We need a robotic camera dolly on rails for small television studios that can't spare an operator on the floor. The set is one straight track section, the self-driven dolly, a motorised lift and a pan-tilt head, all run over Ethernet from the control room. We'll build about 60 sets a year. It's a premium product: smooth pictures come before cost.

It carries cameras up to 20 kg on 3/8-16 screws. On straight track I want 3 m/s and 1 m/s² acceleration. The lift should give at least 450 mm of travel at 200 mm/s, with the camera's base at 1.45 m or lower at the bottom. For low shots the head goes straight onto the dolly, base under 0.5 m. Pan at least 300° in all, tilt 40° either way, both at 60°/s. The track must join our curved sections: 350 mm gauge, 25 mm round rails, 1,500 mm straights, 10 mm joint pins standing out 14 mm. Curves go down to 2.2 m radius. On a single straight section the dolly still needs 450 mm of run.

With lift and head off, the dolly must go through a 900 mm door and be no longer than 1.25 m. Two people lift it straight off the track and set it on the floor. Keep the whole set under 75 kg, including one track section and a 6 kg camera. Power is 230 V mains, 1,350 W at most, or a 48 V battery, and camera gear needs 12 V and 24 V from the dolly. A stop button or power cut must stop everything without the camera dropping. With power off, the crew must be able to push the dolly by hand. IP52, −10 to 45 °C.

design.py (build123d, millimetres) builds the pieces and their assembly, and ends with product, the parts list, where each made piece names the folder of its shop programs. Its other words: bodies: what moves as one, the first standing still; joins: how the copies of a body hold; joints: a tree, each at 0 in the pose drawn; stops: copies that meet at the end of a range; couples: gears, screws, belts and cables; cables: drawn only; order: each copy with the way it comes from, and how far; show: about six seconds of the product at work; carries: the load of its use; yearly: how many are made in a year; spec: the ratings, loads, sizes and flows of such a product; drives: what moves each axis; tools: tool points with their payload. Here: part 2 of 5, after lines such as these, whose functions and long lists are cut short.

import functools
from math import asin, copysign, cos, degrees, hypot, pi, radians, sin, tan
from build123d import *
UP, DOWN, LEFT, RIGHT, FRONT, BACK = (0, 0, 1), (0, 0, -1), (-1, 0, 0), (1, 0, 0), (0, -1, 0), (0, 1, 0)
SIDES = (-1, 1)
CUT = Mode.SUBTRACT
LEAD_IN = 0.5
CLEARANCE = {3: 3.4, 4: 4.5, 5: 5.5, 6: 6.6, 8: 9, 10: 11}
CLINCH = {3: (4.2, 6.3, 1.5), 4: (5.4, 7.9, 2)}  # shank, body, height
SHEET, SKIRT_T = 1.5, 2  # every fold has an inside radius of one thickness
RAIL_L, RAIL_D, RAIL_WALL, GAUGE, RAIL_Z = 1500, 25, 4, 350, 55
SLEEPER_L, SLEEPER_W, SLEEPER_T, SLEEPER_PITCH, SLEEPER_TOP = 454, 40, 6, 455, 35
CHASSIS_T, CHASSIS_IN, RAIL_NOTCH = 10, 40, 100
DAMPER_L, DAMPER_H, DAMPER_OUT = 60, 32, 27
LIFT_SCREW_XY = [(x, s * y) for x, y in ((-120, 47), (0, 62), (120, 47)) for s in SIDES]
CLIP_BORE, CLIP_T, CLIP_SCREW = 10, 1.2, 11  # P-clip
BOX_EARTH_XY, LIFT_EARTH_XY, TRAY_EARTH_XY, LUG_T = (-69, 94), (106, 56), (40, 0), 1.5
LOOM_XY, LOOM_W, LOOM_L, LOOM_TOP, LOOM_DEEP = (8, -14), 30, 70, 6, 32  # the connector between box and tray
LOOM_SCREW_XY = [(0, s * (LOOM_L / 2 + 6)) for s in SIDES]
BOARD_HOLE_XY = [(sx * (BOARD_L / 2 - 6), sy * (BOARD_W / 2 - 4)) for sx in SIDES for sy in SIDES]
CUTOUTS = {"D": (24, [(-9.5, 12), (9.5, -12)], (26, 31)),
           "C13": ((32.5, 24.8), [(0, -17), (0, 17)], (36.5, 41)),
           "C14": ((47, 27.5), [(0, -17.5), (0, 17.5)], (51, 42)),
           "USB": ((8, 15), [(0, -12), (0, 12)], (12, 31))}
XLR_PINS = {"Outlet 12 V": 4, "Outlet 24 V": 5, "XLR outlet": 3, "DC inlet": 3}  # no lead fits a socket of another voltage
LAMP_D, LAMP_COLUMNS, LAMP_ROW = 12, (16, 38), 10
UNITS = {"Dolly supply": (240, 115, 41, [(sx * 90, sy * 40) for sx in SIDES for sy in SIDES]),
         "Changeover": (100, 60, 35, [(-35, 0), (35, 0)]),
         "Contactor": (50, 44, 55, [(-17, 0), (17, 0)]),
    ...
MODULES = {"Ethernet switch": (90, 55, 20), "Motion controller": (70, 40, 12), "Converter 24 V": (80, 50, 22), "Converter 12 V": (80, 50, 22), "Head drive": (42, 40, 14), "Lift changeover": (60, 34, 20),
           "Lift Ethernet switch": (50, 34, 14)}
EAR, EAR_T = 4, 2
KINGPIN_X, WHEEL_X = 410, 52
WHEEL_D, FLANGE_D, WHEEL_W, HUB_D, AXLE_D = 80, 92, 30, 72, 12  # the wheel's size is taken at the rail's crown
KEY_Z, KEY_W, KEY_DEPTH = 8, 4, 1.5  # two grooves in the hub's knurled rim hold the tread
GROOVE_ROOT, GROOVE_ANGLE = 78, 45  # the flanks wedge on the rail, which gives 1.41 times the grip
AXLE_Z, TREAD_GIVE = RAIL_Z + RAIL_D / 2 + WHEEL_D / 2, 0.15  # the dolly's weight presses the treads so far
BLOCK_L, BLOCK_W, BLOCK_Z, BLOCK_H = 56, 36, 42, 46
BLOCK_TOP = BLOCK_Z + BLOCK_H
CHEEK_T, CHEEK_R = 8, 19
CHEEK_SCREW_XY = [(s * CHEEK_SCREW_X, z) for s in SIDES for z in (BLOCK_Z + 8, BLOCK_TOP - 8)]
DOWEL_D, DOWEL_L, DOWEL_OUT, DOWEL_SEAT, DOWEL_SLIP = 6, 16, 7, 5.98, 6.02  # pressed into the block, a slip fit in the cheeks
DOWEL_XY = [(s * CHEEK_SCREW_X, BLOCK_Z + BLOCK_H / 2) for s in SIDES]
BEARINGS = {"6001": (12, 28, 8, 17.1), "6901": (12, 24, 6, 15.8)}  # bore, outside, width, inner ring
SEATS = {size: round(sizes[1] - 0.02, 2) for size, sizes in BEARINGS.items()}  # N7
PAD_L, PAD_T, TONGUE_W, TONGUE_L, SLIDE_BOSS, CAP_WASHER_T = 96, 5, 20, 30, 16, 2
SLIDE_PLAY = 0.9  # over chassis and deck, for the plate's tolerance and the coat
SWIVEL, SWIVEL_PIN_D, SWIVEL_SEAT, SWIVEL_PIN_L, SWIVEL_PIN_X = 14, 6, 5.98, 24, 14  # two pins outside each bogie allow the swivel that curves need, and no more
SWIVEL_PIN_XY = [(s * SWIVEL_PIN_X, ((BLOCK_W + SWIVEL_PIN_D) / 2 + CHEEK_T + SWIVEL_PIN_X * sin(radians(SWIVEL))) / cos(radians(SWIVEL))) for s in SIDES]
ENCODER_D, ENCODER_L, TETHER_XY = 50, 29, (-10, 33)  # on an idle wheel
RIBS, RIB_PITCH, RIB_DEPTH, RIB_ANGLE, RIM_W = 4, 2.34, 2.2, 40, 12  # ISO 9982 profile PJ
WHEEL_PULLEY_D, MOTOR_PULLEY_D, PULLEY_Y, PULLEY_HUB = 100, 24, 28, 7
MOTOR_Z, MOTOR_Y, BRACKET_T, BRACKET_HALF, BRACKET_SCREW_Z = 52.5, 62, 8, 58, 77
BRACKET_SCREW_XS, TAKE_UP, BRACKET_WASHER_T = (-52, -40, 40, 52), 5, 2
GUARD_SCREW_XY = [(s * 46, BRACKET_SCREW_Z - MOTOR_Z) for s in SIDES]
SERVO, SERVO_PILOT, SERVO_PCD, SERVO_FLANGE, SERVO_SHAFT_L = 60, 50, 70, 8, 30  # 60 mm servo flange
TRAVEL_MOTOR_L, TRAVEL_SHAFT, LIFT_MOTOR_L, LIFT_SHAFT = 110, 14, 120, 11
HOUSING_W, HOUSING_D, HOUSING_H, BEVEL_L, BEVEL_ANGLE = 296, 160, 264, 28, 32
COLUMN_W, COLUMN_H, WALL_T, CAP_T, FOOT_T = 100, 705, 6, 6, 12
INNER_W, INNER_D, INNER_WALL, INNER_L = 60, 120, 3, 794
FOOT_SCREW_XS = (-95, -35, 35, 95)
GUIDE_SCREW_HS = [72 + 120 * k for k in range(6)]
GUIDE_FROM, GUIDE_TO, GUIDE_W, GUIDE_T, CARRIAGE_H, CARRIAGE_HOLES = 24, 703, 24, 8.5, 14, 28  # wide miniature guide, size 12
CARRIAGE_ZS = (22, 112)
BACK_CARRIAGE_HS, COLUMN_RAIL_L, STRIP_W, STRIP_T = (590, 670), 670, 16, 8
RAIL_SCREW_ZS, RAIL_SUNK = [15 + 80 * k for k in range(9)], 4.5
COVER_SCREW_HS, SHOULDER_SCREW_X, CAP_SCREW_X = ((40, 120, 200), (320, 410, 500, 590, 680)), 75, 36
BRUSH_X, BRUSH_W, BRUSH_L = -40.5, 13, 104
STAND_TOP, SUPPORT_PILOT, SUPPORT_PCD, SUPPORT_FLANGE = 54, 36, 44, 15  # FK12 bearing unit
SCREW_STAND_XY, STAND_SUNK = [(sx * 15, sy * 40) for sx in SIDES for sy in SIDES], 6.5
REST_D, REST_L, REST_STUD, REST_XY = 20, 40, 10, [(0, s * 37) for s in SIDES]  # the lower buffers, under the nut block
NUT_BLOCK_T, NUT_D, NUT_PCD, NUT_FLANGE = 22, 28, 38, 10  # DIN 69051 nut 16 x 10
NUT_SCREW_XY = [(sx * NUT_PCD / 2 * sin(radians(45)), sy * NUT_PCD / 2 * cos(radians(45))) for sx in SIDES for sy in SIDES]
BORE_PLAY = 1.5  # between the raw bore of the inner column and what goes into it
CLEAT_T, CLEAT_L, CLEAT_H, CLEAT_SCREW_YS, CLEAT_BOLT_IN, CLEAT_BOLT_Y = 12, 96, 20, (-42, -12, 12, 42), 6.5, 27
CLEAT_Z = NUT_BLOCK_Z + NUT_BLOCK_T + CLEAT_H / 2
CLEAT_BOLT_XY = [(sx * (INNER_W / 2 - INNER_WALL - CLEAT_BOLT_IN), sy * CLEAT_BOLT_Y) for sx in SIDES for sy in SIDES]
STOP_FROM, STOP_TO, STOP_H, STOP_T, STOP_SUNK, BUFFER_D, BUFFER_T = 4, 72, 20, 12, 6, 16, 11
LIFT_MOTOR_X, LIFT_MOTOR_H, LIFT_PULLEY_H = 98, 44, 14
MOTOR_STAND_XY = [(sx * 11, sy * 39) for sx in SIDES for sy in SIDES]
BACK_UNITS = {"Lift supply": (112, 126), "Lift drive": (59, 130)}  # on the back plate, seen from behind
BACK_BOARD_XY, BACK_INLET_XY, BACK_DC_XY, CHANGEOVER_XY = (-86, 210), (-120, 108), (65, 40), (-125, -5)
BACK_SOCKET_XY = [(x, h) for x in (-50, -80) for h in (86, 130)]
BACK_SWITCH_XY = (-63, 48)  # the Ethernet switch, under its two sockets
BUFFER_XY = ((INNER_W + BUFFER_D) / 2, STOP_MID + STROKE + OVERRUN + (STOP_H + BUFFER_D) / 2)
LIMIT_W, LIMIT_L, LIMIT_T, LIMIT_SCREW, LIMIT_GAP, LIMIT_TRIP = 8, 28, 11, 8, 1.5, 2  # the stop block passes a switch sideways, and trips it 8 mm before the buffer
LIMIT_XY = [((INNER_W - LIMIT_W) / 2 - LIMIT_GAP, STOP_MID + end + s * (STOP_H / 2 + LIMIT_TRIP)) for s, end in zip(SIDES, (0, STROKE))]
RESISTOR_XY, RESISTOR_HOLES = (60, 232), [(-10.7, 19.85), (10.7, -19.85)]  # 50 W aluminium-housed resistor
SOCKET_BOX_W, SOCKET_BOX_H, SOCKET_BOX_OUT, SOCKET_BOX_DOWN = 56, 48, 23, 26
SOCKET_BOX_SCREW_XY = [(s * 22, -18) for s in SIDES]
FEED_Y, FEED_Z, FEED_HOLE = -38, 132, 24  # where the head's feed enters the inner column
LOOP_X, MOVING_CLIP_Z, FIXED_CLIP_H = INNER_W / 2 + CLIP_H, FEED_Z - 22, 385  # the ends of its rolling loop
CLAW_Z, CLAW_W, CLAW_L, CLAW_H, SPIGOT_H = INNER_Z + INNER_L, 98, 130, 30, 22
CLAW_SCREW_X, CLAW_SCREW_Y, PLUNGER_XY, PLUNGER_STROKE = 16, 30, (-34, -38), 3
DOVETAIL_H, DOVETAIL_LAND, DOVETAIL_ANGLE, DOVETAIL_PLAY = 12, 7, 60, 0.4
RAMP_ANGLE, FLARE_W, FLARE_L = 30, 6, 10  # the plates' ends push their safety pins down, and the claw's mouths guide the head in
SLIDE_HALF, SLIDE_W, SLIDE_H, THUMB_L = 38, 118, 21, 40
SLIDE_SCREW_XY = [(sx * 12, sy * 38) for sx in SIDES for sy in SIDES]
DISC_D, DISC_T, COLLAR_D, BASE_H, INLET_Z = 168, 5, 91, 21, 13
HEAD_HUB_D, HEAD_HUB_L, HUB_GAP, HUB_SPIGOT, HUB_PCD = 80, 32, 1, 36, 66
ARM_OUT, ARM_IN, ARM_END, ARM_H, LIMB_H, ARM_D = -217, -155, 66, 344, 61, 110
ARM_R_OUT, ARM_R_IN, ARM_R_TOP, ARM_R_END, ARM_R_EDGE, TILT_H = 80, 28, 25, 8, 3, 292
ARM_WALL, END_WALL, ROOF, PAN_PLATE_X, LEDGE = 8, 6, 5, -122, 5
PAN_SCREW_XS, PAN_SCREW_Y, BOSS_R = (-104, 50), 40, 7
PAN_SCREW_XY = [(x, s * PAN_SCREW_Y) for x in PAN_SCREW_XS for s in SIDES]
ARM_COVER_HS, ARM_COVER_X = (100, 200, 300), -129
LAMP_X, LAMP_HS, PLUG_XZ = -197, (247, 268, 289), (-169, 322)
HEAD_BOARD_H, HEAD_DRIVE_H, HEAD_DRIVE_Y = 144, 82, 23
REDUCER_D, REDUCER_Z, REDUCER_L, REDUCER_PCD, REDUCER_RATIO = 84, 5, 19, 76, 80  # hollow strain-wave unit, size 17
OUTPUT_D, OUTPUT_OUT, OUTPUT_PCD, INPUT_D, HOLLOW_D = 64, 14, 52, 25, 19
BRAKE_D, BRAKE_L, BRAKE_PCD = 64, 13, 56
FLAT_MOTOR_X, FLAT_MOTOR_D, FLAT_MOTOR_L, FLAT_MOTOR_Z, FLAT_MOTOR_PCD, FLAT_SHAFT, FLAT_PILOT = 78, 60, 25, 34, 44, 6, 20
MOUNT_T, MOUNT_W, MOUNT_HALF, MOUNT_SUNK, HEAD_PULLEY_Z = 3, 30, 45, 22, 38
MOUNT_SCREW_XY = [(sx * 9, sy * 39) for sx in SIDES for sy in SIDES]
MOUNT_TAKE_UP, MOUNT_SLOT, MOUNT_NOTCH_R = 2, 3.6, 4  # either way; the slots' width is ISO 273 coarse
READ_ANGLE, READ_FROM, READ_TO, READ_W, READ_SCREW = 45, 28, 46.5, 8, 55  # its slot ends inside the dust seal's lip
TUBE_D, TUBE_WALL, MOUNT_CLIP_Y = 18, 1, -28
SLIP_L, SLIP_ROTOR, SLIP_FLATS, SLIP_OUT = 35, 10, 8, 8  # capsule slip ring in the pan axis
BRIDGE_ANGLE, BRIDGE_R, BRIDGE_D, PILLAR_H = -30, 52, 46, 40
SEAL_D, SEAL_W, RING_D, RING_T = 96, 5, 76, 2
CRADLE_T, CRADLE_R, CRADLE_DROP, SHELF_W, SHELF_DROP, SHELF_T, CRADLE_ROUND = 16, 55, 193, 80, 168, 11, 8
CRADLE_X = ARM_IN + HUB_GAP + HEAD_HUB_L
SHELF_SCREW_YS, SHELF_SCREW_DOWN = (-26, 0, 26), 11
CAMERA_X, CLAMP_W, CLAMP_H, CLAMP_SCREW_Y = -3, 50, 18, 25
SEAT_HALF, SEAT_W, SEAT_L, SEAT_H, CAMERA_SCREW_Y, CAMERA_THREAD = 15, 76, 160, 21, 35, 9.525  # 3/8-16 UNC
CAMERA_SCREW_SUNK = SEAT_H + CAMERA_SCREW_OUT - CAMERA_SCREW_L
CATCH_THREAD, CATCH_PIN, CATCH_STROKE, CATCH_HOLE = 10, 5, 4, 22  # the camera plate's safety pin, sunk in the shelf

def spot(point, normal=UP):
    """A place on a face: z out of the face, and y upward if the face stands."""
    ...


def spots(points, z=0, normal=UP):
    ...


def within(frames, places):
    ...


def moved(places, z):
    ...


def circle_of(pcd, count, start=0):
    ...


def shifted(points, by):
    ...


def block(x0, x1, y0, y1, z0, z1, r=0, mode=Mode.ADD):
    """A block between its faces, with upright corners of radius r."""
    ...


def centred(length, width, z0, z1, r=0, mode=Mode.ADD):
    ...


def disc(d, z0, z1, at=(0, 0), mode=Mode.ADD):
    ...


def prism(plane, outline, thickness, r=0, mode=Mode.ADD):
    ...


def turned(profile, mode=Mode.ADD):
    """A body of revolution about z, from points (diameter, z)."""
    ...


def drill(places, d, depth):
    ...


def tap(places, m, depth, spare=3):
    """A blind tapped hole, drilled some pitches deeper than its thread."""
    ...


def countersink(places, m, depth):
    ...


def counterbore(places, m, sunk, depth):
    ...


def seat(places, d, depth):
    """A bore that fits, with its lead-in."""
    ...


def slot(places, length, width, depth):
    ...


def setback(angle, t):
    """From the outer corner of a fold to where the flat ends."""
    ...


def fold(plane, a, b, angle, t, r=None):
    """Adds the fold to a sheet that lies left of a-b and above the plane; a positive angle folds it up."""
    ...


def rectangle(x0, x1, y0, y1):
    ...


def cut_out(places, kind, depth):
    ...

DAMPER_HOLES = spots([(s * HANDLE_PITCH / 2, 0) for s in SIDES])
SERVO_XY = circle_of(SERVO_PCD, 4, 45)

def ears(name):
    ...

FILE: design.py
def make_bogie_slide():
    """Lets a far bogie float outward in curves; z = 0 is greased and bears on the chassis."""
    with BuildPart() as slide:
        centred(40, PAD_L, -PAD_T, 0, 6)
        centred(TONGUE_W - 0.1, TONGUE_L, 0, CHASSIS_T - 0.5, 4.5)
        disc(SLIDE_BOSS, 0, CHASSIS_T + SHEET + SLIDE_PLAY)
        seat([spot((0, 0, -PAD_T), DOWN)], AXLE_D, 20)
        drill(spots(SWIVEL_PIN_XY), SWIVEL_SEAT, PAD_T)
    return slide.part


def make_bogie_block():
    """Its dowel holes are reamed right through, so that both cheeks hold their bearings in line."""
    _, outside, width, _ = BEARINGS["6001"]
    with BuildPart() as pivot:
        centred(BLOCK_L, BLOCK_W, 0, BLOCK_H, 1)
        drill([spot((0, 0, BLOCK_H))], outside - 4, BLOCK_H)
        seat([spot((0, 0, BLOCK_H)), spot((0, 0, 0), DOWN)], SEATS["6001"], width)
        tap([spot((x, s * BLOCK_W / 2, z - BLOCK_Z), (0, s, 0)) for x, z in CHEEK_SCREW_XY for s in SIDES], 5, 13.5)
        seat([spot((x, s * BLOCK_W / 2, z - BLOCK_Z), (0, s, 0)) for x, z in DOWEL_XY for s in SIDES], DOWEL_SEAT, BLOCK_W)
    return pivot.part


def cheek(wings):
    """A bogie's side plate; z = 0 lies on the block."""
    _, outside, width, _ = BEARINGS["6901"]
    axles, lean = [(s * WHEEL_X, 0) for s in SIDES], radians(25)
    with BuildPart() as plate:
        with BuildSketch() as plan:
            SlotCenterToCenter(2 * WHEEL_X, 2 * CHEEK_R)
            foot, top = (WHEEL_X + CHEEK_R * cos(lean), CHEEK_R * sin(lean)), BRACKET_HALF + 3 if wings else BLOCK_L / 2 + 2
            Polygon((-foot[0], foot[1]), foot, (top, BLOCK_TOP), (-top, BLOCK_TOP), align=None)
            fillet(plan.vertices().group_by(Axis.Y)[-1], 4)
            with Locations((0, 14)):
                RectangleRounded(60, 42, 14, mode=CUT)
        extrude(amount=CHEEK_T)
        drill(spots(axles, CHEEK_T), outside - 4, CHEEK_T)
        seat(spots(axles, 0, DOWN), SEATS["6901"], width)
        seat(spots(DOWEL_XY, 0, DOWN), DOWEL_SLIP, CHEEK_T)
        countersink(spots(CHEEK_SCREW_XY, CHEEK_T), 5, CHEEK_T)
        if wings:
            # The motor rises to tension the belts, and shifts a little sideways until both are equally tight.
            slot([Pos(x, BRACKET_SCREW_Z, CHEEK_T) * Rot(0, 0, 90) for x in BRACKET_SCREW_XS], 5 + 2 * TAKE_UP, 7, CHEEK_T)
        else:
            drill(spots(shifted([TETHER_XY], (WHEEL_X, 0)), CHEEK_T), 3, CHEEK_T)
    return plate.part


def make_cheek():
    return cheek(False)


def make_motor_cheek():
    return cheek(True)


def keyed_rim():
    """Half the joint between hub and tread, from the side to the middle."""
    root, outer, inner = HUB_D - 2 * KEY_DEPTH, KEY_Z + KEY_W / 2, KEY_Z - KEY_W / 2
    return [(HUB_D, WHEEL_W / 2), (HUB_D, outer), (root, outer), (root, inner), (HUB_D, inner)]


def make_wheel_hub():
    """Its rim is knurled, and gets a bonding primer before the tread is moulded on."""
    rim, boss = WHEEL_W / 2, BLOCK_W / 2
    half = [(AXLE_D, boss - LEAD_IN), (AXLE_D + 2 * LEAD_IN, boss), (15.5, boss), (15.5, rim), *keyed_rim()]
    with BuildPart() as hub:
        turned(half + [(d, -z) for d, z in reversed(half)])
        drill(spots(circle_of(45, 6), rim), 19, WHEEL_W)
    return hub.part


def make_wheel_tread():
    apex = AXLE_Z - RAIL_Z - (RAIL_D / 2 - TREAD_GIVE) / cos(radians(GROOVE_ANGLE))
    side = [(d / 2, (d / 2 - apex) / tan(radians(GROOVE_ANGLE))) for d in (GROOVE_ROOT, FLANGE_D)] + [(d / 2, z) for d, z in [(FLANGE_D, WHEEL_W / 2), *keyed_rim()]]
    with BuildPart() as tread:
        with BuildSketch(Plane.XZ) as section:
            Polygon(*side, *[(x, -z) for x, z in reversed(side)], align=None)
            fillet(section.vertices().group_by(Axis.X)[-1], 1)
        revolve(axis=Axis.Z)
    return tread.part


AXLE_HALF, AXLE_GRIP = BLOCK_W / 2 + 7, BLOCK_W / 2 - 1
AXLE_END = [(0, -AXLE_HALF), (AXLE_D - 1, -AXLE_HALF), (AXLE_D, 0.5 - AXLE_HALF), (AXLE_D, -AXLE_GRIP), (AXLE_D + 0.04, 1 - AXLE_GRIP)]


def make_idle_axle():
    """Pressed into the hub."""
    with BuildPart() as axle:
        turned(AXLE_END + [(d, -z) for d, z in reversed(AXLE_END)])
    return axle.part


def make_drive_axle():
    """Pressed into the hub; the flat takes the pulley's set screw, or turns the wheel encoder."""
    end = PULLEY_Y + 2 * RIM_W
    with BuildPart() as axle:
        turned([*AXLE_END, (AXLE_D + 0.04, AXLE_GRIP - 1), (AXLE_D, AXLE_GRIP),
                (AXLE_D, PULLEY_Y - 3), (AXLE_D - 0.03, PULLEY_Y - 2), (AXLE_D - 0.03, end - 0.5), (AXLE_D - 1, end), (0, end)])
        block(-AXLE_D, AXLE_D, -AXLE_D, 1 - AXLE_D / 2, PULLEY_Y, end, mode=CUT)
    return axle.part


def rib_grooves(d, middle):
    """The points of four PJ grooves about z = middle, rising."""
    flank, root = RIB_DEPTH * tan(radians(RIB_ANGLE / 2)), 0.2
    centres = [middle + (k - (RIBS - 1) / 2) * RIB_PITCH for k in range(RIBS)]
    return [p for z in centres for p in ((d, z - root - flank), (d - 2 * RIB_DEPTH, z - root), (d - 2 * RIB_DEPTH, z + root), (d, z + root + flank))]


def make_wheel_pulley():
    d, end = WHEEL_PULLEY_D, 2 * RIM_W
    with BuildPart() as pulley:
        turned([(AXLE_D, LEAD_IN), (AXLE_D + 1, 0), (d, 0), *rib_grooves(d, RIM_W / 2), (d, RIM_W - 0.5), (28, RIM_W - 0.5), (28, end - 0.5), (27, end), (AXLE_D + 1, end), (AXLE_D, end - LEAD_IN)])
        drill(spots(circle_of(61, 6), RIM_W), 24, RIM_W)
        drill([spot((0, -14, 1.5 * RIM_W), FRONT)], 5, 12)
    return pulley.part


def make_motor_pulley():
    d, end = MOTOR_PULLEY_D, PULLEY_HUB + 2 * RIM_W
    with BuildPart() as pulley:
        turned([(TRAVEL_SHAFT, LEAD_IN), (TRAVEL_SHAFT + 1, 0), (d, 0), *rib_grooves(d, PULLEY_HUB + RIM_W / 2), *rib_grooves(d, end - RIM_W / 2), (d, end), (TRAVEL_SHAFT, end)])
        drill([spot((0, -d / 2, PULLEY_HUB / 2), FRONT)], 4, 9)
    return pulley.part


def make_motor_bracket():
    """z = 0 is the motor's face, on its axis; the two legs straddle the belts."""
    reach, leg_y = MOTOR_Y - BLOCK_W / 2 - CHEEK_T, BRACKET_SCREW_Z - MOTOR_Z
    with BuildPart() as bracket:
        prism(Plane.XY, [(-33, -33), (33, -33), (BRACKET_HALF, leg_y - 10), (BRACKET_HALF, leg_y + 9), (-BRACKET_HALF, leg_y + 9), (-BRACKET_HALF, leg_y - 10)], BRACKET_T, 3)
        for s in SIDES:
            block(s * 46 - 11, s * 46 + 11, leg_y - 7, leg_y + 8, BRACKET_T, reach, 3)
        seat([spot((0, 0, 0), DOWN)], SERVO_PILOT, BRACKET_T)
        drill(spots(SERVO_XY, BRACKET_T), 5, BRACKET_T)
        tap(spots([(x, leg_y) for x in BRACKET_SCREW_XS], reach), 5, 13)
        tap(spots(GUARD_SCREW_XY, 0, DOWN), 4, 8)
    return bracket.part


def make_belt_guard():
    """Closes the belts in from below, where the skirt ends; z = 0 lies on the motor bracket. It rises with the motor, and clears the belts at full take-up."""
    t, notch, top, deep = SHEET, SERVO / 2 + 1, BRACKET_SCREW_Z - MOTOR_Z + 11, MOTOR_Y - BLOCK_W / 2 - CHEEK_T - 3.5
    half, bottom = WHEEL_X + WHEEL_PULLEY_D / 2 + 3, -MOTOR_Z - WHEEL_PULLEY_D / 2 - TAKE_UP - 1.5
    back = Plane.XY.offset(-t)
    with BuildPart() as guard:
        prism(back, [(0, bottom), (half, bottom), (half, 0), (BRACKET_HALF, top), (notch, top), (notch, -notch), (0, -notch)], t)
        prism(fold(back, (0, bottom), (half, bottom), 90, t), rectangle(0, half, 0, deep), t)
        prism(fold(back, (half, bottom), (half, 0), 90, t), rectangle(0, -bottom, 0, deep), t)
        mirror(about=Plane.YZ)
        drill(spots(GUARD_SCREW_XY), CLEARANCE[4], t)
    return guard.part


# ---------------------------------------------------------------- lift

INSIDE_D = HOUSING_D - 2 * WALL_T
BEVEL_X, BEVEL_H = HOUSING_W / 2 - BEVEL_L * sin(radians(BEVEL_ANGLE)), HOUSING_H - BEVEL_L * cos(radians(BEVEL_ANGLE))
SIDE_HOLES = [spot((x, s * (HOUSING_D - WALL_T) / 2, h), normal) for s in SIDES for x, h, normal in
              [*[(HOUSING_W / 2, h, RIGHT) for h in COVER_SCREW_HS[0]], (SHOULDER_SCREW_X, HOUSING_H, UP), *[(COLUMN_W / 2, h, RIGHT) for h in COVER_SCREW_HS[1]]]]
FOOT_HOLES = spots([(x, FOOT_T / 2) for x in FOOT_SCREW_XS])
BACK_SOCKETS, BACK_DC = spots(BACK_SOCKET_XY, -WALL_T), Pos(*BACK_DC_XY, -WALL_T)
BACK_INLET = Pos(*BACK_INLET_XY, -WALL_T) * Rot(0, 0, 90)
BACK_UNIT_XY = [(x + across, h + along) for name, (x, h) in BACK_UNITS.items() for along, across in UNITS[name][3]]
LIMIT_SCREW_XY = [(x, h + s * LIMIT_SCREW) for x, h in LIMIT_XY for s in SIDES]
CAP_SCREW_XY = [(sx * CAP_SCREW_X, sy * (HOUSING_D - WALL_T) / 2) for sx in SIDES for sy in SIDES]
CARRIAGE_XY = [(sx * CARRIAGE_HOLES / 2, sy * CARRIAGE_HOLES / 2) for sx in SIDES for sy in SIDES]
CARRIAGES = [spot((0, -INNER_D / 2, z), FRONT) for z in CARRIAGE_ZS]
BACK_CARRIAGE_XY = [p for h in BACK_CARRIAGE_HS for p in shifted(CARRIAGE_XY, (0, h))]
COLUMN_BACK, RAIL_SCREW_XY = spot((0, INNER_D / 2, 0), BACK), [(0, z) for z in RAIL_SCREW_ZS]
CLEATS = [spot((s * INNER_W / 2, 0, CLEAT_Z), (s, 0, 0)) for s in SIDES]
CLEAT_HOLES = spots([(y, 0) for y in CLEAT_SCREW_YS])
CHANGEOVER = Pos(*CHANGEOVER_XY, FOOT_T) * Rot(0, 0, 90)
SOCKET_BOX = spot((-INNER_W / 2, 0, INNER_L - SOCKET_BOX_DOWN), LEFT)
BOX_PORTS = [spot((0, 0, SOCKET_BOX_OUT)), spot((-SOCKET_BOX_W / 2, 0, 10), LEFT)]
FEED, MOVING_CLIP = (spot((INNER_W / 2, FEED_Y, z), RIGHT) for z in (FEED_Z, MOVING_CLIP_Z))
CLAW_HOLES = [spot((s * CLAW_SCREW_X, -INNER_D / 2, -SPIGOT_H / 2), FRONT) for s in SIDES] + [spot((INNER_W / 2, s * CLAW_SCREW_Y, -SPIGOT_H / 2), RIGHT) for s in SIDES]


def make_lift_foot():
    with BuildPart() as foot:
        centred(HOUSING_W - 2 * SHEET - 1, INSIDE_D, 0, FOOT_T, 2)
        block(-104, -42, -52, 52, 0, FOOT_T, 12, CUT)
        centred(68, 64, 0, FOOT_T, 12, CUT)  # a new belt slips under the screw's pulley here
        drill(spots(LIFT_SCREW_XY, FOOT_T), 8, FOOT_T)
        drill(spots([LIFT_EARTH_XY], FOOT_T), 4, FOOT_T)
        drill(spots(shifted(MOTOR_STAND_XY, (LIFT_MOTOR_X, 0)), FOOT_T), 5, FOOT_T)
        drill(spots(SCREW_STAND_XY, 0, DOWN), 7, FOOT_T)  # the screw's stand finds its place with the column right down, and is tightened last
        drill(spots(SCREW_STAND_XY, 0, DOWN), 12, STAND_SUNK)
        tap(within([CHANGEOVER], spots(ears("Lift changeover"))), 3, 6)
        tap([spot((x, s * INSIDE_D / 2, FOOT_T / 2), (0, s, 0)) for x in FOOT_SCREW_XS for s in SIDES], 5, 12)
    return foot.part


def lift_wall():
    """Front and back of housing and column in one plate; z = 0 is its outside, y its height."""
    t = SHEET
    half = [(HOUSING_W / 2 - t, 0), (HOUSING_W / 2 - t, BEVEL_H - t * tan(radians(BEVEL_ANGLE / 2))), (BEVEL_X - t * tan(radians(45 - BEVEL_ANGLE / 2)), HOUSING_H - t),
            (COLUMN_W / 2 - t, HOUSING_H - t), (COLUMN_W / 2 - t, COLUMN_H)]
    prism(Plane.XY.offset(-WALL_T), half + [(-x, h) for x, h in reversed(half)], WALL_T, 2)
    countersink(FOOT_HOLES, 5, WALL_T)
    edges = [(s * (w / 2 - t), h, (s, 0, 0)) for w, heights in zip((HOUSING_W, COLUMN_W), COVER_SCREW_HS) for h in heights for s in SIDES]
    edges += [(s * x, h, BACK) for x, h in ((SHOULDER_SCREW_X, HOUSING_H - t), (CAP_SCREW_X, COLUMN_H)) for s in SIDES]
    tap([spot((x, h, -WALL_T / 2), normal) for x, h, normal in edges], 3, 8)


def make_lift_front():
    with BuildPart() as wall:
        lift_wall()
        countersink(spots([(0, h) for h in GUIDE_SCREW_HS]), 4, WALL_T)
    return wall.part


def make_lift_back():
    """Carries the lift's connectors and electrics"""
    with BuildPart() as wall:
        lift_wall()
        cut_out([*BACK_SOCKETS, BACK_DC], "D", WALL_T)
        cut_out([BACK_INLET], "C14", WALL_T)
        drill(spots(BACK_UNIT_XY), CLEARANCE[4], WALL_T)
        drill(spots(BACK_CARRIAGE_XY + LIMIT_SCREW_XY), CLEARANCE[3], WALL_T)
        drill(spots(shifted(BOARD_HOLE_XY, BACK_BOARD_XY) + shifted(ears("Lift Ethernet switch"), BACK_SWITCH_XY) + [(CLIP_SCREW - LOOP_X, FIXED_CLIP_H)]), 3, WALL_T)
        drill(spots([(RESISTOR_XY[0] - x, RESISTOR_XY[1] + h) for x, h in RESISTOR_HOLES]), 3, WALL_T)
        drill(spots([BUFFER_XY]), 5, WALL_T)
    return wall.part


def make_lift_side():
    """Runs up the housing, over its shoulder and up the column."""
    t, rest = SHEET, 90 - BEVEL_ANGLE
    plane = Plane((HOUSING_W / 2, HOUSING_D / 2, 0.5), x_dir=FRONT, z_dir=LEFT)
    runs = [(BEVEL_H - 0.5 - setback(BEVEL_ANGLE, t), BEVEL_ANGLE), (BEVEL_L - setback(BEVEL_ANGLE, t) - setback(rest, t), rest), (BEVEL_X - COLUMN_W / 2 - setback(rest, t) - t, -90)]
    with BuildPart() as side:
        for length, angle in runs:
            prism(plane, rectangle(0, HOUSING_D, 0, length), t)
            plane = fold(plane, (HOUSING_D, length), (0, length), angle, t)
        prism(plane, rectangle(0, HOUSING_D, 0, COLUMN_H - HOUSING_H - t - 0.5), t)
        drill(SIDE_HOLES, CLEARANCE[3], t)
    return side.part


def make_lift_cap():
    """Wipes the inner column; the slot beside it takes a brush for camera cables."""
    with BuildPart() as cap:
        centred(COLUMN_W, HOUSING_D + 1, 0, CAP_T, 2)
        centred(INNER_W + 1, INNER_D + 1, 0, CAP_T, 3.5, CUT)
        block(-GUIDE_W / 2 - 1, GUIDE_W / 2 + 1, 0, INNER_D / 2 + GUIDE_T + 1, 0, CAP_T, 1, CUT)  # passes the column's rail
        block(BRUSH_X - BRUSH_W / 2, BRUSH_X + BRUSH_W / 2, -BRUSH_L / 2, BRUSH_L / 2, 0, CAP_T, 3.5, CUT)
        drill(spots(CAP_SCREW_XY, CAP_T), CLEARANCE[3], CAP_T)
    return cap.part


def make_inner_column():
    wall = INNER_WALL
    with BuildPart() as column:
        centred(INNER_W, INNER_D, 0, INNER_L, wall)
        centred(INNER_W - 2 * wall, INNER_D - 2 * wall, 0, INNER_L, mode=CUT)
        carriage_holes = within(CARRIAGES, spots(CARRIAGE_XY))
        drill(carriage_holes, CLEARANCE[3], wall)
        drill(moved(carriage_holes, wall - INNER_D), 8, wall)  # for the driver
        drill(within(CLEATS, CLEAT_HOLES), CLEARANCE[5], wall)
        drill(within([COLUMN_BACK], spots(RAIL_SCREW_XY)), CLEARANCE[4], wall)
        drill([FEED, SOCKET_BOX], FEED_HOLE, wall)  # cable ways
        drill([*within([SOCKET_BOX], spots(SOCKET_BOX_SCREW_XY)), MOVING_CLIP * Pos(CLIP_SCREW, 0, 0)], 3, wall)
        countersink([Pos(0, 0, INNER_L) * place for place in CLAW_HOLES], 4, wall)
    return column.part


def make_nut_strip():
    """Takes the screws of the column's rail, inside the tube"""
    with BuildPart() as strip:
        block(-STRIP_W / 2, STRIP_W / 2, 0, COLUMN_RAIL_L, -STRIP_T, 0)
        drill(spots(RAIL_SCREW_XY), 4, STRIP_T)
    return strip.part


def make_cleat():
    """z = 0 lies inside a side wall of the inner column; two of them stand on the nut block"""
    with BuildPart() as cleat:
        centred(CLEAT_L, CLEAT_H, -CLEAT_T, 0)
        drill(CLEAT_HOLES, 5, CLEAT_T)
        drill([spot((s * CLEAT_BOLT_Y, -CLEAT_H / 2, -CLEAT_BOLT_IN), FRONT) for s in SIDES], 5, CLEAT_H)
    return cleat.part


def make_nut_block():
    """Carries the cleats on the ball nut; it touches no wall, and its wide holes take up the tube's tolerance"""
    with BuildPart() as carrier:
        centred(INNER_W - 2 * (INNER_WALL + BORE_PLAY), CLEAT_L, 0, NUT_BLOCK_T, 3)
        seat([spot((0, 0, 0), DOWN)], NUT_D, NUT_BLOCK_T)
        tap(spots(NUT_SCREW_XY, 0, DOWN), 5, 12)
        drill(spots(CLEAT_BOLT_XY, 0, DOWN), 6.5, NUT_BLOCK_T)
    return carrier.part


def make_stop_block():
    """On the column's left side, by two screws of the cleat; trips the limit switches and meets the upper buffer"""
    with BuildPart() as stop:
        block(-STOP_TO, -STOP_FROM, -STOP_H / 2, STOP_H / 2, 0, STOP_T)
        counterbore(moved(CLEAT_HOLES[:2], STOP_T), 5, STOP_SUNK, STOP_T)
    return stop.part


def stand(length, width, height, top, channel):
    """A bridge over the belt; z = 0 is its top."""
    centred(length, width, -height, 0, 3)
    centred(length, channel, -height, -top, mode=CUT)


def make_screw_stand():
    """Carries the ball screw's bearing unit and the lower buffers"""
    height = STAND_TOP - FOOT_T
    with BuildPart() as bridge:
        stand(48, 96, height, 12, 64)
        seat([spot((0, 0, 0))], SUPPORT_PILOT, 12)
        drill(spots(circle_of(SUPPORT_PCD, 4, 45)), 4, 12)
        tap(spots(SCREW_STAND_XY, -height, DOWN), 5, 12)
        tap(spots(REST_XY), 6, REST_STUD + 2)
    return bridge.part


def make_motor_stand():
    """Shifts on its wide screw holes to tension the belt"""
    height = LIFT_MOTOR_H - FOOT_T
    with BuildPart() as bridge:
        stand(64, 92, height, BRACKET_T, 62)
        seat([spot((0, 0, 0))], SERVO_PILOT, BRACKET_T)
        drill(spots(SERVO_XY), 5, BRACKET_T)
        drill(spots(MOTOR_STAND_XY), 7, height)
    return bridge.part


def make_socket_box():
    """Under the claw: the camera's network socket at its side, the head's feed behind."""
    with BuildPart() as box:
        centred(SOCKET_BOX_W, SOCKET_BOX_H, 0, SOCKET_BOX_OUT, 3)
        centred(SOCKET_BOX_W - 8, 26, 0, SOCKET_BOX_OUT - 4, 5.5, CUT)
        counterbore(spots(SOCKET_BOX_SCREW_XY, SOCKET_BOX_OUT), 3, 6, SOCKET_BOX_OUT)
        drill(BOX_PORTS, LAMP_D, 4)
    return box.part


def flank(half, z):
    """Half the width of a dovetail at height z above its floor; half is its half-width at the land."""
    return half + (DOVETAIL_LAND - z) / tan(radians(DOVETAIL_ANGLE))


def dovetail_groove(half, floor, length, screw_side):
    """The thumb screw pushes the plate against the far flank; the near one has play."""
    left, right = (DOVETAIL_PLAY * (screw_side == s) for s in SIDES)
    low, high = flank(half, 0), flank(half, DOVETAIL_H)
    prism(Plane.XZ.offset(-length / 2), [(-low - left, floor), (low + right, floor), (high + right, floor + DOVETAIL_H), (-high - left, floor + DOVETAIL_H)], length, mode=CUT)


def dovetail_plate(half, width, length, flange, height, ramp):
    neck = flank(half, flange)
    side = [(half, 0), (half, DOVETAIL_LAND), (neck, flange), (width / 2, flange), (width / 2, height)]
    prism(Plane.XZ.offset(-length / 2), side + [(-x, z) for x, z in reversed(side)], length)
    for s in SIDES:
        prism(Plane.YZ.offset(-half), [(s * length / 2, 0), (s * length / 2, ramp), (s * (length / 2 - ramp / tan(radians(RAMP_ANGLE))), 0)], 2 * half, mode=CUT)

def make_claw():
    """Its screws draw the spigot into the front right corner of the column's raw bore."""
    floor, lip, x, y = CLAW_H - DOVETAIL_H, flank(SLIDE_HALF, DOVETAIL_H), INNER_W / 2 - INNER_WALL, INNER_D / 2 - INNER_WALL
    with BuildPart() as claw:
        centred(CLAW_W, CLAW_L, 0, CLAW_H, 2)
        block(BORE_PLAY - x, x, -y, y - BORE_PLAY, -SPIGOT_H, 0, 4)
        centred(38, 86, -SPIGOT_H, 10, 9, CUT)
        dovetail_groove(SLIDE_HALF, floor, CLAW_L, -1)
        for s in SIDES:
            mouth = [(lip + FLARE_W, s * CLAW_L / 2), (lip, s * (CLAW_L / 2 - FLARE_L))]
            prism(Plane.XY.offset(floor), mouth + [(-a, b) for a, b in reversed(mouth)], DOVETAIL_H, mode=CUT)
        drill([spot((-CLAW_W / 2, 0, floor + DOVETAIL_LAND / 2), LEFT)], 6, 14)
        drill([spot((*PLUNGER_XY, 0), DOWN)], 6, floor)
        tap(moved(CLAW_HOLES[:2], -INNER_WALL), 4, 9)
        drill(moved(CLAW_HOLES[2:], -INNER_WALL), 4, 10)
    return claw.part


# ---------------------------------------------------------------- head

PAN_MODULE = Location(Plane((0, 0, 0), x_dir=LEFT, z_dir=UP))
TILT_MODULE = Location(Plane((ARM_IN, 0, TILT_H), x_dir=DOWN, z_dir=LEFT))
REDUCER_XY, OUTPUT_XY, HUB_XY = circle_of(REDUCER_PCD, 8, 22.5), circle_of(OUTPUT_PCD, 8, 22.5), circle_of(HUB_PCD, 4, 45)
FLAT_MOTOR_XY, BRAKE_XY = circle_of(FLAT_MOTOR_PCD, 2, 90), circle_of(BRAKE_PCD, 3)
READ_HEAD = Rot(0, 0, READ_ANGLE)
BRIDGE, PILLAR_XY = Rot(0, 0, BRIDGE_ANGLE), circle_of(2 * BRIDGE_R, 2)
ARM_COVER_HOLES = [place for y in (s * (ARM_D - ARM_WALL) / 2 for s in SIDES) for place in (*[spot((ARM_OUT, y, h), LEFT) for h in ARM_COVER_HS], spot((ARM_COVER_X, y, 0), DOWN))]
ARM_LAMPS = [spot((LAMP_X, -ARM_D / 2, h), FRONT) for h in LAMP_HS]
ARM_PLUG = spot((PLUG_XZ[0], -ARM_D / 2, PLUG_XZ[1]), FRONT)
HEAD_BOARD = spot((ARM_IN - ARM_WALL, 0, HEAD_BOARD_H), LEFT)
HEAD_DRIVES = [spot((ARM_IN - ARM_WALL, s * HEAD_DRIVE_Y, HEAD_DRIVE_H), LEFT) * Rot(0, 0, 90) for s in SIDES]


def make_slide_plate():
    with BuildPart() as plate:
        dovetail_plate(SLIDE_HALF, SLIDE_W, CLAW_L, DOVETAIL_H + 0.5, SLIDE_H, PLUNGER_STROKE)
        countersink(spots(SLIDE_SCREW_XY, 0, DOWN), 5, SLIDE_H)
        slot([Rot(0, 0, turn) * spot((*PLUNGER_XY, 0), DOWN) * Rot(0, 0, 90) for turn in (0, 180)], 28, 4.5, PLUNGER_STROKE)  # catch the safety pin, either way round
    return plate.part


def make_head_base():
    with BuildPart() as base:
        turned([(HUB_SPIGOT, 0), (DISC_D - 2, 0), (DISC_D, 1), (DISC_D, DISC_T - 1), (DISC_D - 2, DISC_T), (COLLAR_D, DISC_T), (COLLAR_D, BASE_H - 1), (COLLAR_D - 2, BASE_H),
                (HUB_SPIGOT + 1, BASE_H), (HUB_SPIGOT, BASE_H - LEAD_IN)])
        countersink(spots(HUB_XY, 0, DOWN), 5, BASE_H)
        tap(spots(SLIDE_SCREW_XY, 0, DOWN), 5, 11)
        inlet = [spot((0, COLLAR_D / 2, INLET_Z), BACK)]
        drill(inlet, LAMP_D, 11)
        drill(inlet, LAMP_D - 1, COLLAR_D / 2)
    return base.part


def make_hub():
    """Sits over a reducer's output; z = 0 is its mouth, which holds the encoder ring."""
    d, end, floor, spigot, bore = HEAD_HUB_D, HEAD_HUB_L, OUTPUT_OUT - HUB_GAP, HUB_SPIGOT - 0.04, TUBE_D + 0.1
    with BuildPart() as hub:
        turned([(bore, floor), (OUTPUT_D, floor), (OUTPUT_D, RING_T + LEAD_IN), (OUTPUT_D + 1, RING_T), (RING_D, RING_T), (RING_D, 0), (d - 1, 0), (d, 0.5), (d, end - 0.5), (d - 1, end),
                (spigot, end), (spigot, end + 2.5), (spigot - 1, end + 3), (bore + 2, end + 3), (bore, end + 2)])
        counterbore(spots(OUTPUT_XY, end), 4, 11, end - floor)
        tap(spots(HUB_XY, end), 5, 11)
    return hub.part


def make_cable_tube():
    """Holds the slip ring, and keeps it and the head's feed off the fast hollow shaft of the pan reducer"""
    with BuildPart() as tube:
        turned(rectangle(TUBE_D - 2 * TUBE_WALL, TUBE_D, -HUB_GAP - HEAD_HUB_L, INPUT_TOP))
    return tube.part


def make_cable_bridge():
    """Turns the slip ring's rotor with the arm, and carries its leads over the pan pulley"""
    end_r = 4.5
    lean = asin((BRIDGE_D / 2 - end_r) / BRIDGE_R)
    edge = [(s * (x + r * sin(lean)), r * cos(lean)) for s in SIDES for x, r in ((0, BRIDGE_D / 2), (BRIDGE_R, end_r))[::s]]
    with BuildPart() as bridge:
        with BuildSketch():
            Polygon(*[(x, -y) for x, y in edge], *reversed(edge), align=None)
            Circle(BRIDGE_D / 2)
            with Locations(*PILLAR_XY):
                Circle(end_r)
            RectangleRounded(SLIP_ROTOR + 1, SLIP_FLATS + 0.2, 1, mode=CUT)
        extrude(amount=SHEET)
        drill(spots(PILLAR_XY, SHEET), CLEARANCE[3], SHEET)
    return bridge.part


def drive_seat(module):
    """What a wall needs to carry one drive module"""
    inside = module * Pos(0, 0, ARM_WALL)
    drill([inside], OUTPUT_D + 2, ARM_WALL)
    seat([inside], REDUCER_D, ARM_WALL - REDUCER_Z)
    drill(within([module], spots(REDUCER_XY, REDUCER_Z)), 3, REDUCER_Z)
    slot([inside * READ_HEAD * Pos((READ_FROM + READ_TO) / 2, 0, 0)], READ_TO - READ_FROM, READ_W, ARM_WALL)
    tap([inside * READ_HEAD * Pos(READ_SCREW, 0, 0), *within([inside], spots(shifted(MOUNT_SCREW_XY, (FLAT_MOTOR_X, 0))))], 3, 5.3, 2)


def make_arm():
    """One billet, hollow from its outer side."""
    inside, back = ARM_D - 2 * ARM_WALL, ARM_OUT + SHEET
    with BuildPart() as arm:
        with BuildSketch(Plane.XZ) as side:
            Polygon((back, SHEET), (PAN_PLATE_X, SHEET), (PAN_PLATE_X, 0), (ARM_END, 0), (ARM_END, LIMB_H), (ARM_IN, LIMB_H), (ARM_IN, ARM_H), (back, ARM_H), align=None)
            fillet(side.vertices().sort_by_distance((back, SHEET, 0))[0], ARM_R_OUT - SHEET)
            fillet(side.vertices().sort_by_distance((ARM_IN, LIMB_H, 0))[0], ARM_R_IN)
        extrude(amount=ARM_D / 2, both=True)
        inner_side = [e for e in arm.edges().filter_by(Plane.XZ) if ARM_IN - 1 < e.center().X < ARM_END - 1 and LIMB_H - 1 < e.center().Z < ARM_H - 1]
        fillet(inner_side, ARM_R_EDGE)
        prism(Plane.YZ.offset(ARM_OUT), rectangle(-ARM_D / 2, ARM_D / 2, -50, ARM_H), ARM_END - ARM_OUT, ARM_R_TOP, Mode.INTERSECT)
        block(ARM_OUT - 50, ARM_END, -ARM_D / 2, ARM_D / 2, 0, ARM_H, ARM_R_END, Mode.INTERSECT)
        prism(Plane.YZ.offset(ARM_OUT), rectangle(-inside / 2, inside / 2, -50, ARM_H - END_WALL), ARM_IN - ARM_WALL - ARM_OUT, ARM_R_TOP - END_WALL, CUT)
        with BuildSketch() as hollow:  # leaves a solid boss round each screw of the pan plate
            (near, far), wall, boss = PAN_SCREW_XS, inside / 2, PAN_SCREW_Y - BOSS_R
            edge = [(ARM_OUT - 50, wall), (near - BOSS_R, wall), (near - BOSS_R, boss), (near + BOSS_R, boss), (near + BOSS_R, wall), (far - BOSS_R, wall), (far - BOSS_R, boss), (ARM_END - END_WALL, boss)]
            Polygon(*[(x, -y) for x, y in edge], *reversed(edge), align=None)
            fillet([v for v in hollow.vertices() if abs(v.Y) < PAN_SCREW_Y and v.X < far], 5)
            fillet([v for v in hollow.vertices() if abs(v.Y) > wall - 1 or v.X > far], 8.5)
        extrude(amount=LIMB_H - ROOF, mode=CUT)
        block(PAN_PLATE_X - 12, ARM_END - 3, -inside / 2 - LEDGE + 3, inside / 2 + LEDGE - 3, 0, ARM_WALL, 9, CUT)
        drive_seat(TILT_MODULE)
        countersink(spots(PAN_SCREW_XY, LIMB_H), 5, LIMB_H - ARM_WALL)
        tap(moved(ARM_COVER_HOLES, -SHEET), 3, 8)
        tap(within([HEAD_BOARD], spots(BOARD_HOLE_XY)) + within(HEAD_DRIVES, spots(ears("Head drive"))), 3, 5.3, 2)
        drill(ARM_LAMPS, LAMP_D, ARM_WALL)
        drill([ARM_PLUG], 5, ARM_WALL)
    return arm.part


def make_arm_cover():
    """Closes the outer side of the upright and the bend"""
    outer = Plane((ARM_OUT, -ARM_D / 2, ARM_R_OUT), x_dir=BACK, z_dir=RIGHT)
    with BuildPart() as cover:
        with BuildSketch(outer) as flat:
            Rectangle(ARM_D, ARM_H - ARM_R_OUT, align=Align.MIN)
            fillet(flat.vertices().group_by(Axis.Y)[-1], ARM_R_TOP)
        extrude(amount=SHEET)
        tail = fold(outer, (0, 0), (ARM_D, 0), 90, SHEET, ARM_R_OUT - SHEET)
        prism(tail, rectangle(0, ARM_D, 0, PAN_PLATE_X - ARM_OUT - ARM_R_OUT - 0.4), SHEET)
        drill(ARM_COVER_HOLES, CLEARANCE[3], SHEET)
    return cover.part


def make_pan_plate():
    """Closes the underside of the arm and carries the pan drive"""
    half = ARM_D / 2 - ARM_WALL + LEDGE - 3.1
    with BuildPart() as plate:
        block(PAN_PLATE_X, ARM_END - 3.1, -half, half, 0, ARM_WALL, 9)
        drive_seat(PAN_MODULE)
        drill(spots(PAN_SCREW_XY, ARM_WALL), 5, ARM_WALL)
        tap(within([PAN_MODULE * BRIDGE], spots(PILLAR_XY, ARM_WALL)), 3, 5.3, 2)
    return plate.part


def make_motor_mount():
    """Holds a flat motor by its face, and slides on its four slotted feet to tension the belt"""
    height, past = FLAT_MOTOR_Z + MOUNT_T - ARM_WALL, 3 * MOUNT_NOTCH_R
    with BuildPart() as mount:
        stand(MOUNT_W, 2 * MOUNT_HALF, height, MOUNT_T, FLAT_MOTOR_D + 3)
        drill([spot((0, 0, 0))], FLAT_PILOT, MOUNT_T)
        countersink(spots(FLAT_MOTOR_XY), 3, MOUNT_T)
        for x, y in MOUNT_SCREW_XY:
            across = sorted((x - copysign(MOUNT_TAKE_UP + MOUNT_NOTCH_R, x), x + copysign(past, x)))
            along = sorted((y - copysign(MOUNT_NOTCH_R, y), y + copysign(past, y)))
            block(*across, *along, -MOUNT_SUNK, 0, MOUNT_NOTCH_R, CUT)
        slot(spots(MOUNT_SCREW_XY), 3 + 2 * MOUNT_TAKE_UP, MOUNT_SLOT, height)
        tap(spots([(0, MOUNT_CLIP_Y - CLIP_SCREW)]), 3, 6)
    return mount.part


def make_cradle():
    """z = 0 lies on the tilt hub."""
    with BuildPart() as cradle:
        with BuildSketch():
            Circle(CRADLE_R)
            lean = radians(4.5)
            edge = (CRADLE_R * cos(lean), -CRADLE_R * sin(lean))
            Polygon((-SHELF_W / 2, -CRADLE_DROP), (SHELF_W / 2, -CRADLE_DROP), edge, (-edge[0], edge[1]), align=None)
            with Locations((0, -98)):
                SlotOverall(84, 44, rotation=90, mode=CUT)
        extrude(amount=CRADLE_T)
        fillet(cradle.edges().filter_by(Axis.X).group_by(Axis.Y)[0].sort_by(Axis.Z)[0], CRADLE_ROUND)
        seat([spot((0, 0, 0), DOWN)], HUB_SPIGOT, CRADLE_T)
        countersink(spots(HUB_XY, CRADLE_T), 5, CRADLE_T)
        counterbore(spots([(y, -SHELF_DROP - SHELF_SCREW_DOWN) for y in SHELF_SCREW_YS], 0, DOWN), 5, 6, CRADLE_T)
    return cradle.part


def make_shelf():
    """x = 0 lies on the cradle, z = 0 is its top."""
    root, middle = SHELF_DROP - CRADLE_DROP, CAMERA_X - CRADLE_X - CRADLE_T
    end = middle + CLAMP_W / 2
    with BuildPart() as shelf:
        with BuildSketch(Plane.XZ) as side:
            Polygon((0, 0), (0, root), (12, root), (40, -SHELF_T), (end, -SHELF_T), (end, 0), align=None)
            fillet(side.vertices().filter_by_position(Axis.X, 10, 50), 30)
        extrude(amount=SHELF_W / 2, both=True)
        tap([spot((0, y, -SHELF_SCREW_DOWN), LEFT) for y in SHELF_SCREW_YS], 5, 12)
        drill(spots([(middle, s * CLAMP_SCREW_Y) for s in SIDES]), 5, SHELF_T)
        drill(spots([(middle, 0)]), CATCH_HOLE, SHELF_T)
    return shelf.part


def make_camera_clamp():
    floor = CLAMP_H - DOVETAIL_H
    with BuildPart() as clamp:
        centred(CLAMP_W, SHELF_W, 0, CLAMP_H, 2)
        dovetail_groove(SEAT_HALF, floor, SHELF_W, 1)
        drill([spot((CLAMP_W / 2, 0, floor + DOVETAIL_LAND / 2), RIGHT)], 6, 13)
        countersink(spots([(0, s * CLAMP_SCREW_Y) for s in SIDES], floor), 5, floor)
        drill([spot((0, 0, floor))], CATCH_THREAD, floor)
    return clamp.part


def make_camera_plate():
    """Its slot takes two 3/8-16 UNC camera screws; the catch runs below their heads, and stops it at either end."""
    along = [spot((0, 0, 0), DOWN) * Rot(0, 0, 90)]
    with BuildPart() as plate:
        dovetail_plate(SEAT_HALF, SEAT_W, SEAT_L, 16, SEAT_H, CATCH_STROKE)
        slot(along, 120, 10, SEAT_H)
        slot(along, 126, 16, CAMERA_SCREW_SUNK)
    return plate.part


# ---------------------------------------------------------------- bought parts

def hexagon(across, z0, z1, mode=Mode.ADD):
    with BuildSketch(Plane.XY.offset(z0)) as plan:
        RegularPolygon(across / 2, 6, major_radius=False)
    extrude(plan.sketch, z1 - z0, dir=UP, mode=mode)


@functools.cache
def make_standard(designation):
    """Screws, nuts, washers, pins, feet and clinch parts, by their standard."""
    kind, size = designation.split()
    d, length, *_ = [float(v) for v in size.lstrip("M").split("x")] + [0]
    shank = [(0, -length), (0.8 * d, -length), (d, 0.1 * d - length)]
    key = {3: 2, 4: 2.5, 5: 3, 6: 4, 8: 5, 10: 6}.get(d)
    with BuildPart() as part:
        if kind == "ISO4762":
            head = {3: 5.5, 4: 7, 5: 8.5, 6: 10}[d]
            turned([*shank, (d, 0), (head, 0), (head, 0.9 * d), (head - 0.2 * d, d), (0, d)])
            hexagon({3: 2.5, 4: 3, 5: 4, 6: 5}[d], 0.45 * d, d, CUT)
        elif kind == "ISO10642":
            turned([*shank, (d, -0.62 * d), (2.24 * d, 0), (0, 0)])
            hexagon(key, -0.44 * d, 0, CUT)
        elif kind == "ISO7380":
            head = 14 if d == 8 else 1.9 * d
            turned([*shank, (d, 0), (head, 0), (head, 0.08 * d), (0.9 * head, 0.24 * d), (0.7 * head, 0.43 * d), (0.42 * head, 0.55 * d), (0, 0.55 * d)])
            hexagon(key, 0.2 * d, d, CUT)
        elif kind == "ISO4026":
            turned([*shank, (d, 0), (0, 0)])
            hexagon(d / 2, -1.9, 0, CUT)
        elif kind in ("ISO4032", "ISO4035", "ISO7040"):
            across, height = {6: (10, 5.2), 10: (16, 8.4), 12: (18, 6)}[d]
            hexagon(across, 0, height)
            if kind == "ISO7040":
                turned([(0, height), (15, height), (12.8, 11.4), (0, 11.4)])
            disc(d, 0, 12, mode=CUT)
        elif kind == "ISO7089":
            bore, outside, thickness = {3: (3.2, 7, 0.5), 5: (5.3, 10, 1), 8: (8.4, 16, 1.6)}[d]
            turned(rectangle(bore, outside, 0, thickness))
        elif kind == "ISO2338":
            turned([(0, 0), (0.8 * d, 0), (d, 0.1 * d), (d, length - 0.1 * d), (0.8 * d, length), (0, length)])
        elif kind == "FOOT":
            turned([(0, -length), (0.84 * d, -length), (d, 0), (0, 0)])
        elif kind == "CLINCH":
            neck, body, height = CLINCH[d]
            turned([(d, -0.9), (neck, -0.9), (neck, 0), (body, 0), (body, height), (d, height)])
        else:
            turned(rectangle(d, CLINCH[d][0], 0, length))
    return part.part


@functools.cache
def make_ring(bore, outside, width):
    with BuildPart() as ring:
        turned(rectangle(bore, outside, 0, width))
    return ring.part


def make_bearing_ring(size, inner):
    bore, outside, width, ring = BEARINGS[size]
    return make_ring(bore, ring, width) if inner else make_ring(ring + 0.6, outside, width)


def make_levelling_foot():
    with BuildPart() as foot:
        turned([(0, 0), (26, 0), (26, 3), (20, 7), (10, 11), (6, 12), (6, SLEEPER_TOP), (0, SLEEPER_TOP)])
        hexagon(9, 11, 15)
    return foot.part


def make_damper():
    with BuildPart() as damper:
        prism(Plane.YZ.offset(-DAMPER_L / 2), [(-DAMPER_H / 2, 0), (DAMPER_H / 2, 0), (DAMPER_H / 2, DAMPER_OUT), (8 - DAMPER_H / 2, DAMPER_OUT)], DAMPER_L, 2)
        counterbore(moved(DAMPER_HOLES, DAMPER_OUT), 6, DAMPER_OUT - 6, DAMPER_OUT)
    return damper.part


def make_stud_buffer(d, length, thread, stud):
    with BuildPart() as buffer:
        turned([(0, -stud), (thread, -stud), (thread, 0), (d, 0), (d, length - 1), (d - 2, length), (0, length)])
    return buffer.part


def make_stop_button():
    with BuildPart() as button:
        turned([(0, -32), (20, -32), (20, -12), (22, -12), (22, 0), (29, 0), (29, 5), (24, 6), (24, 9), (34, 10), (34, 19), (30, 22), (18, 23), (18, 22), (0, 22)])
    return button.part


@functools.cache
def make_unit(name):
    """A supply, drive or other cased unit: ribs on top, terminals on the step at its +x end."""
    length, width, height, holes = UNITS[name]
    with BuildPart() as unit:
        centred(length, width, 0, height, 2)
        block(length / 2 - 14, length / 2, -width / 2, width / 2, height - 8, height, mode=CUT)
        for k in range(int(width // 10)):
            y = (k - (width // 10 - 1) / 2) * 9
            block(8 - length / 2, length / 2 - 22, y - 2, y + 2, height - 3, height, mode=CUT)
        drill(spots(holes, 0, DOWN), 4, 8)
    return unit.part


@functools.cache
def make_module(name):
    """A small unit on a base plate with two ears."""
    length, width, height = MODULES[name]
    with BuildPart() as module:
        centred(length, width, 0, EAR_T, 2)
        centred(length - 4 * EAR, width, EAR_T, height, 1)
        drill(spots(ears(name), EAR_T), CLEARANCE[3], EAR_T)
    return module.part


@functools.cache
def make_socket(name, kind):
    """A panel connector that is fitted from behind; z = 0 is the panel's inside."""
    size, screws, flange = CUTOUTS[kind]
    with BuildPart() as socket:
        centred(*flange, -4, 0, 2)
        if kind == "D":
            turned([(0, -26), (22, -26), (22, 0), (size - 0.4, 0), (size - 0.4, 3), (0, 3)])
        else:
            centred(size[0] - 0.4, size[1] - 0.4, -26, 3, 2)
        if name == "Network socket":
            centred(12, 9, -12, 3, mode=CUT)
        elif name == "USB outlet":
            centred(4.6, 12.2, -8, 3, mode=CUT)
        elif kind == "D":
            turned(rectangle(15.6, 19.4, -10, 3), CUT)
            pins = XLR_PINS[name]
            drill(spots(circle_of(8, 2 * pins - 2, 180)[:pins], 3), 2.5 if pins == 3 else 1.7, 12)
        else:
            # IEC 60320: the plug's shroud goes into the recess of an outlet, and round its core of 23 x 15.5
            mouth = [(-15.5, -11.5), (15.5, -11.5), (15.5, 4.5), (8.5, 11.5), (-8.5, 11.5), (-15.5, 4.5)]
            core = [(-11.5, -7.75), (11.5, -7.75), (11.5, 3), (6.75, 7.75), (-6.75, 7.75), (-11.5, 3)]
            if kind == "C13":
                prism(Plane.XY.offset(-15), mouth, 18, 1, CUT)
                prism(Plane.XY.offset(-15), core, 18, 1)
                for px, py in ((-7, -2), (7, -2), (0, 2)):
                    block(px - 1.1, px + 1.1, py - 2.2, py + 2.2, -13, 3, mode=CUT)
            else:
                prism(Plane.XY.offset(-15), shifted([(1.05 * x, 1.05 * y) for x, y in core], (-9, 0)), 18, 1, CUT)
                block(8, 19, -8, 8, 3, 6, 1)  # main switch
        drill(spots(screws), 3, 4)
    return socket.part


def make_latch():
    with BuildPart() as latch:
        block(-4, 4, 9.7, 11, 3, 7)
        block(-4, 4, 6, 11, 7, 8, 1)
    return latch.part


def make_loom_socket():
    """z = 0 lies on the floor of the control box."""
    with BuildPart() as socket:
        centred(LOOM_W + 10, LOOM_L + 22, 0, LOOM_TOP, 3)
        centred(LOOM_W - 0.6, LOOM_L - 0.6, -12, 0, 2)
        centred(LOOM_W - 5, LOOM_L - 5, -12, 0, 1, CUT)
        centred(8, LOOM_L, -8, -5, mode=CUT)
        drill(spots(LOOM_SCREW_XY, 0, DOWN), 3, LOOM_TOP)
    return socket.part


def make_loom_plug():
    with BuildPart() as plug:
        centred(LOOM_W - 5, LOOM_L - 5, -12, 0, 1)
        centred(8, LOOM_L - 1, -8, -5)  # its two latches
        centred(LOOM_W, LOOM_L, -LOOM_DEEP, -12, 3)
    return plug.part


@functools.cache
def make_bezel(flange, height, thread, length, hollow=0):
    """A lamp, push button or round socket that goes through a wall."""
    with BuildPart() as bezel:
        turned([(0, -length), (thread, -length), (thread, 0), (flange, 0), (flange, height - 0.8), (flange - 2, height), (0, height)])
        if hollow:
            drill([spot((0, 0, height))], hollow, height + 3)
    return bezel.part


def make_grommet(hole, bore, wall):
    """Pushed in by its tapered lip."""
    lip, flange = hole + 1.6, hole + 3
    with BuildPart() as grommet:
        turned([(bore, -2.5), (hole - 1, -2.5), (lip, -1), (lip, 0), (hole, 0), (hole, wall), (flange, wall), (flange, wall + 1.5), (bore, wall + 1.5)])
    return grommet.part
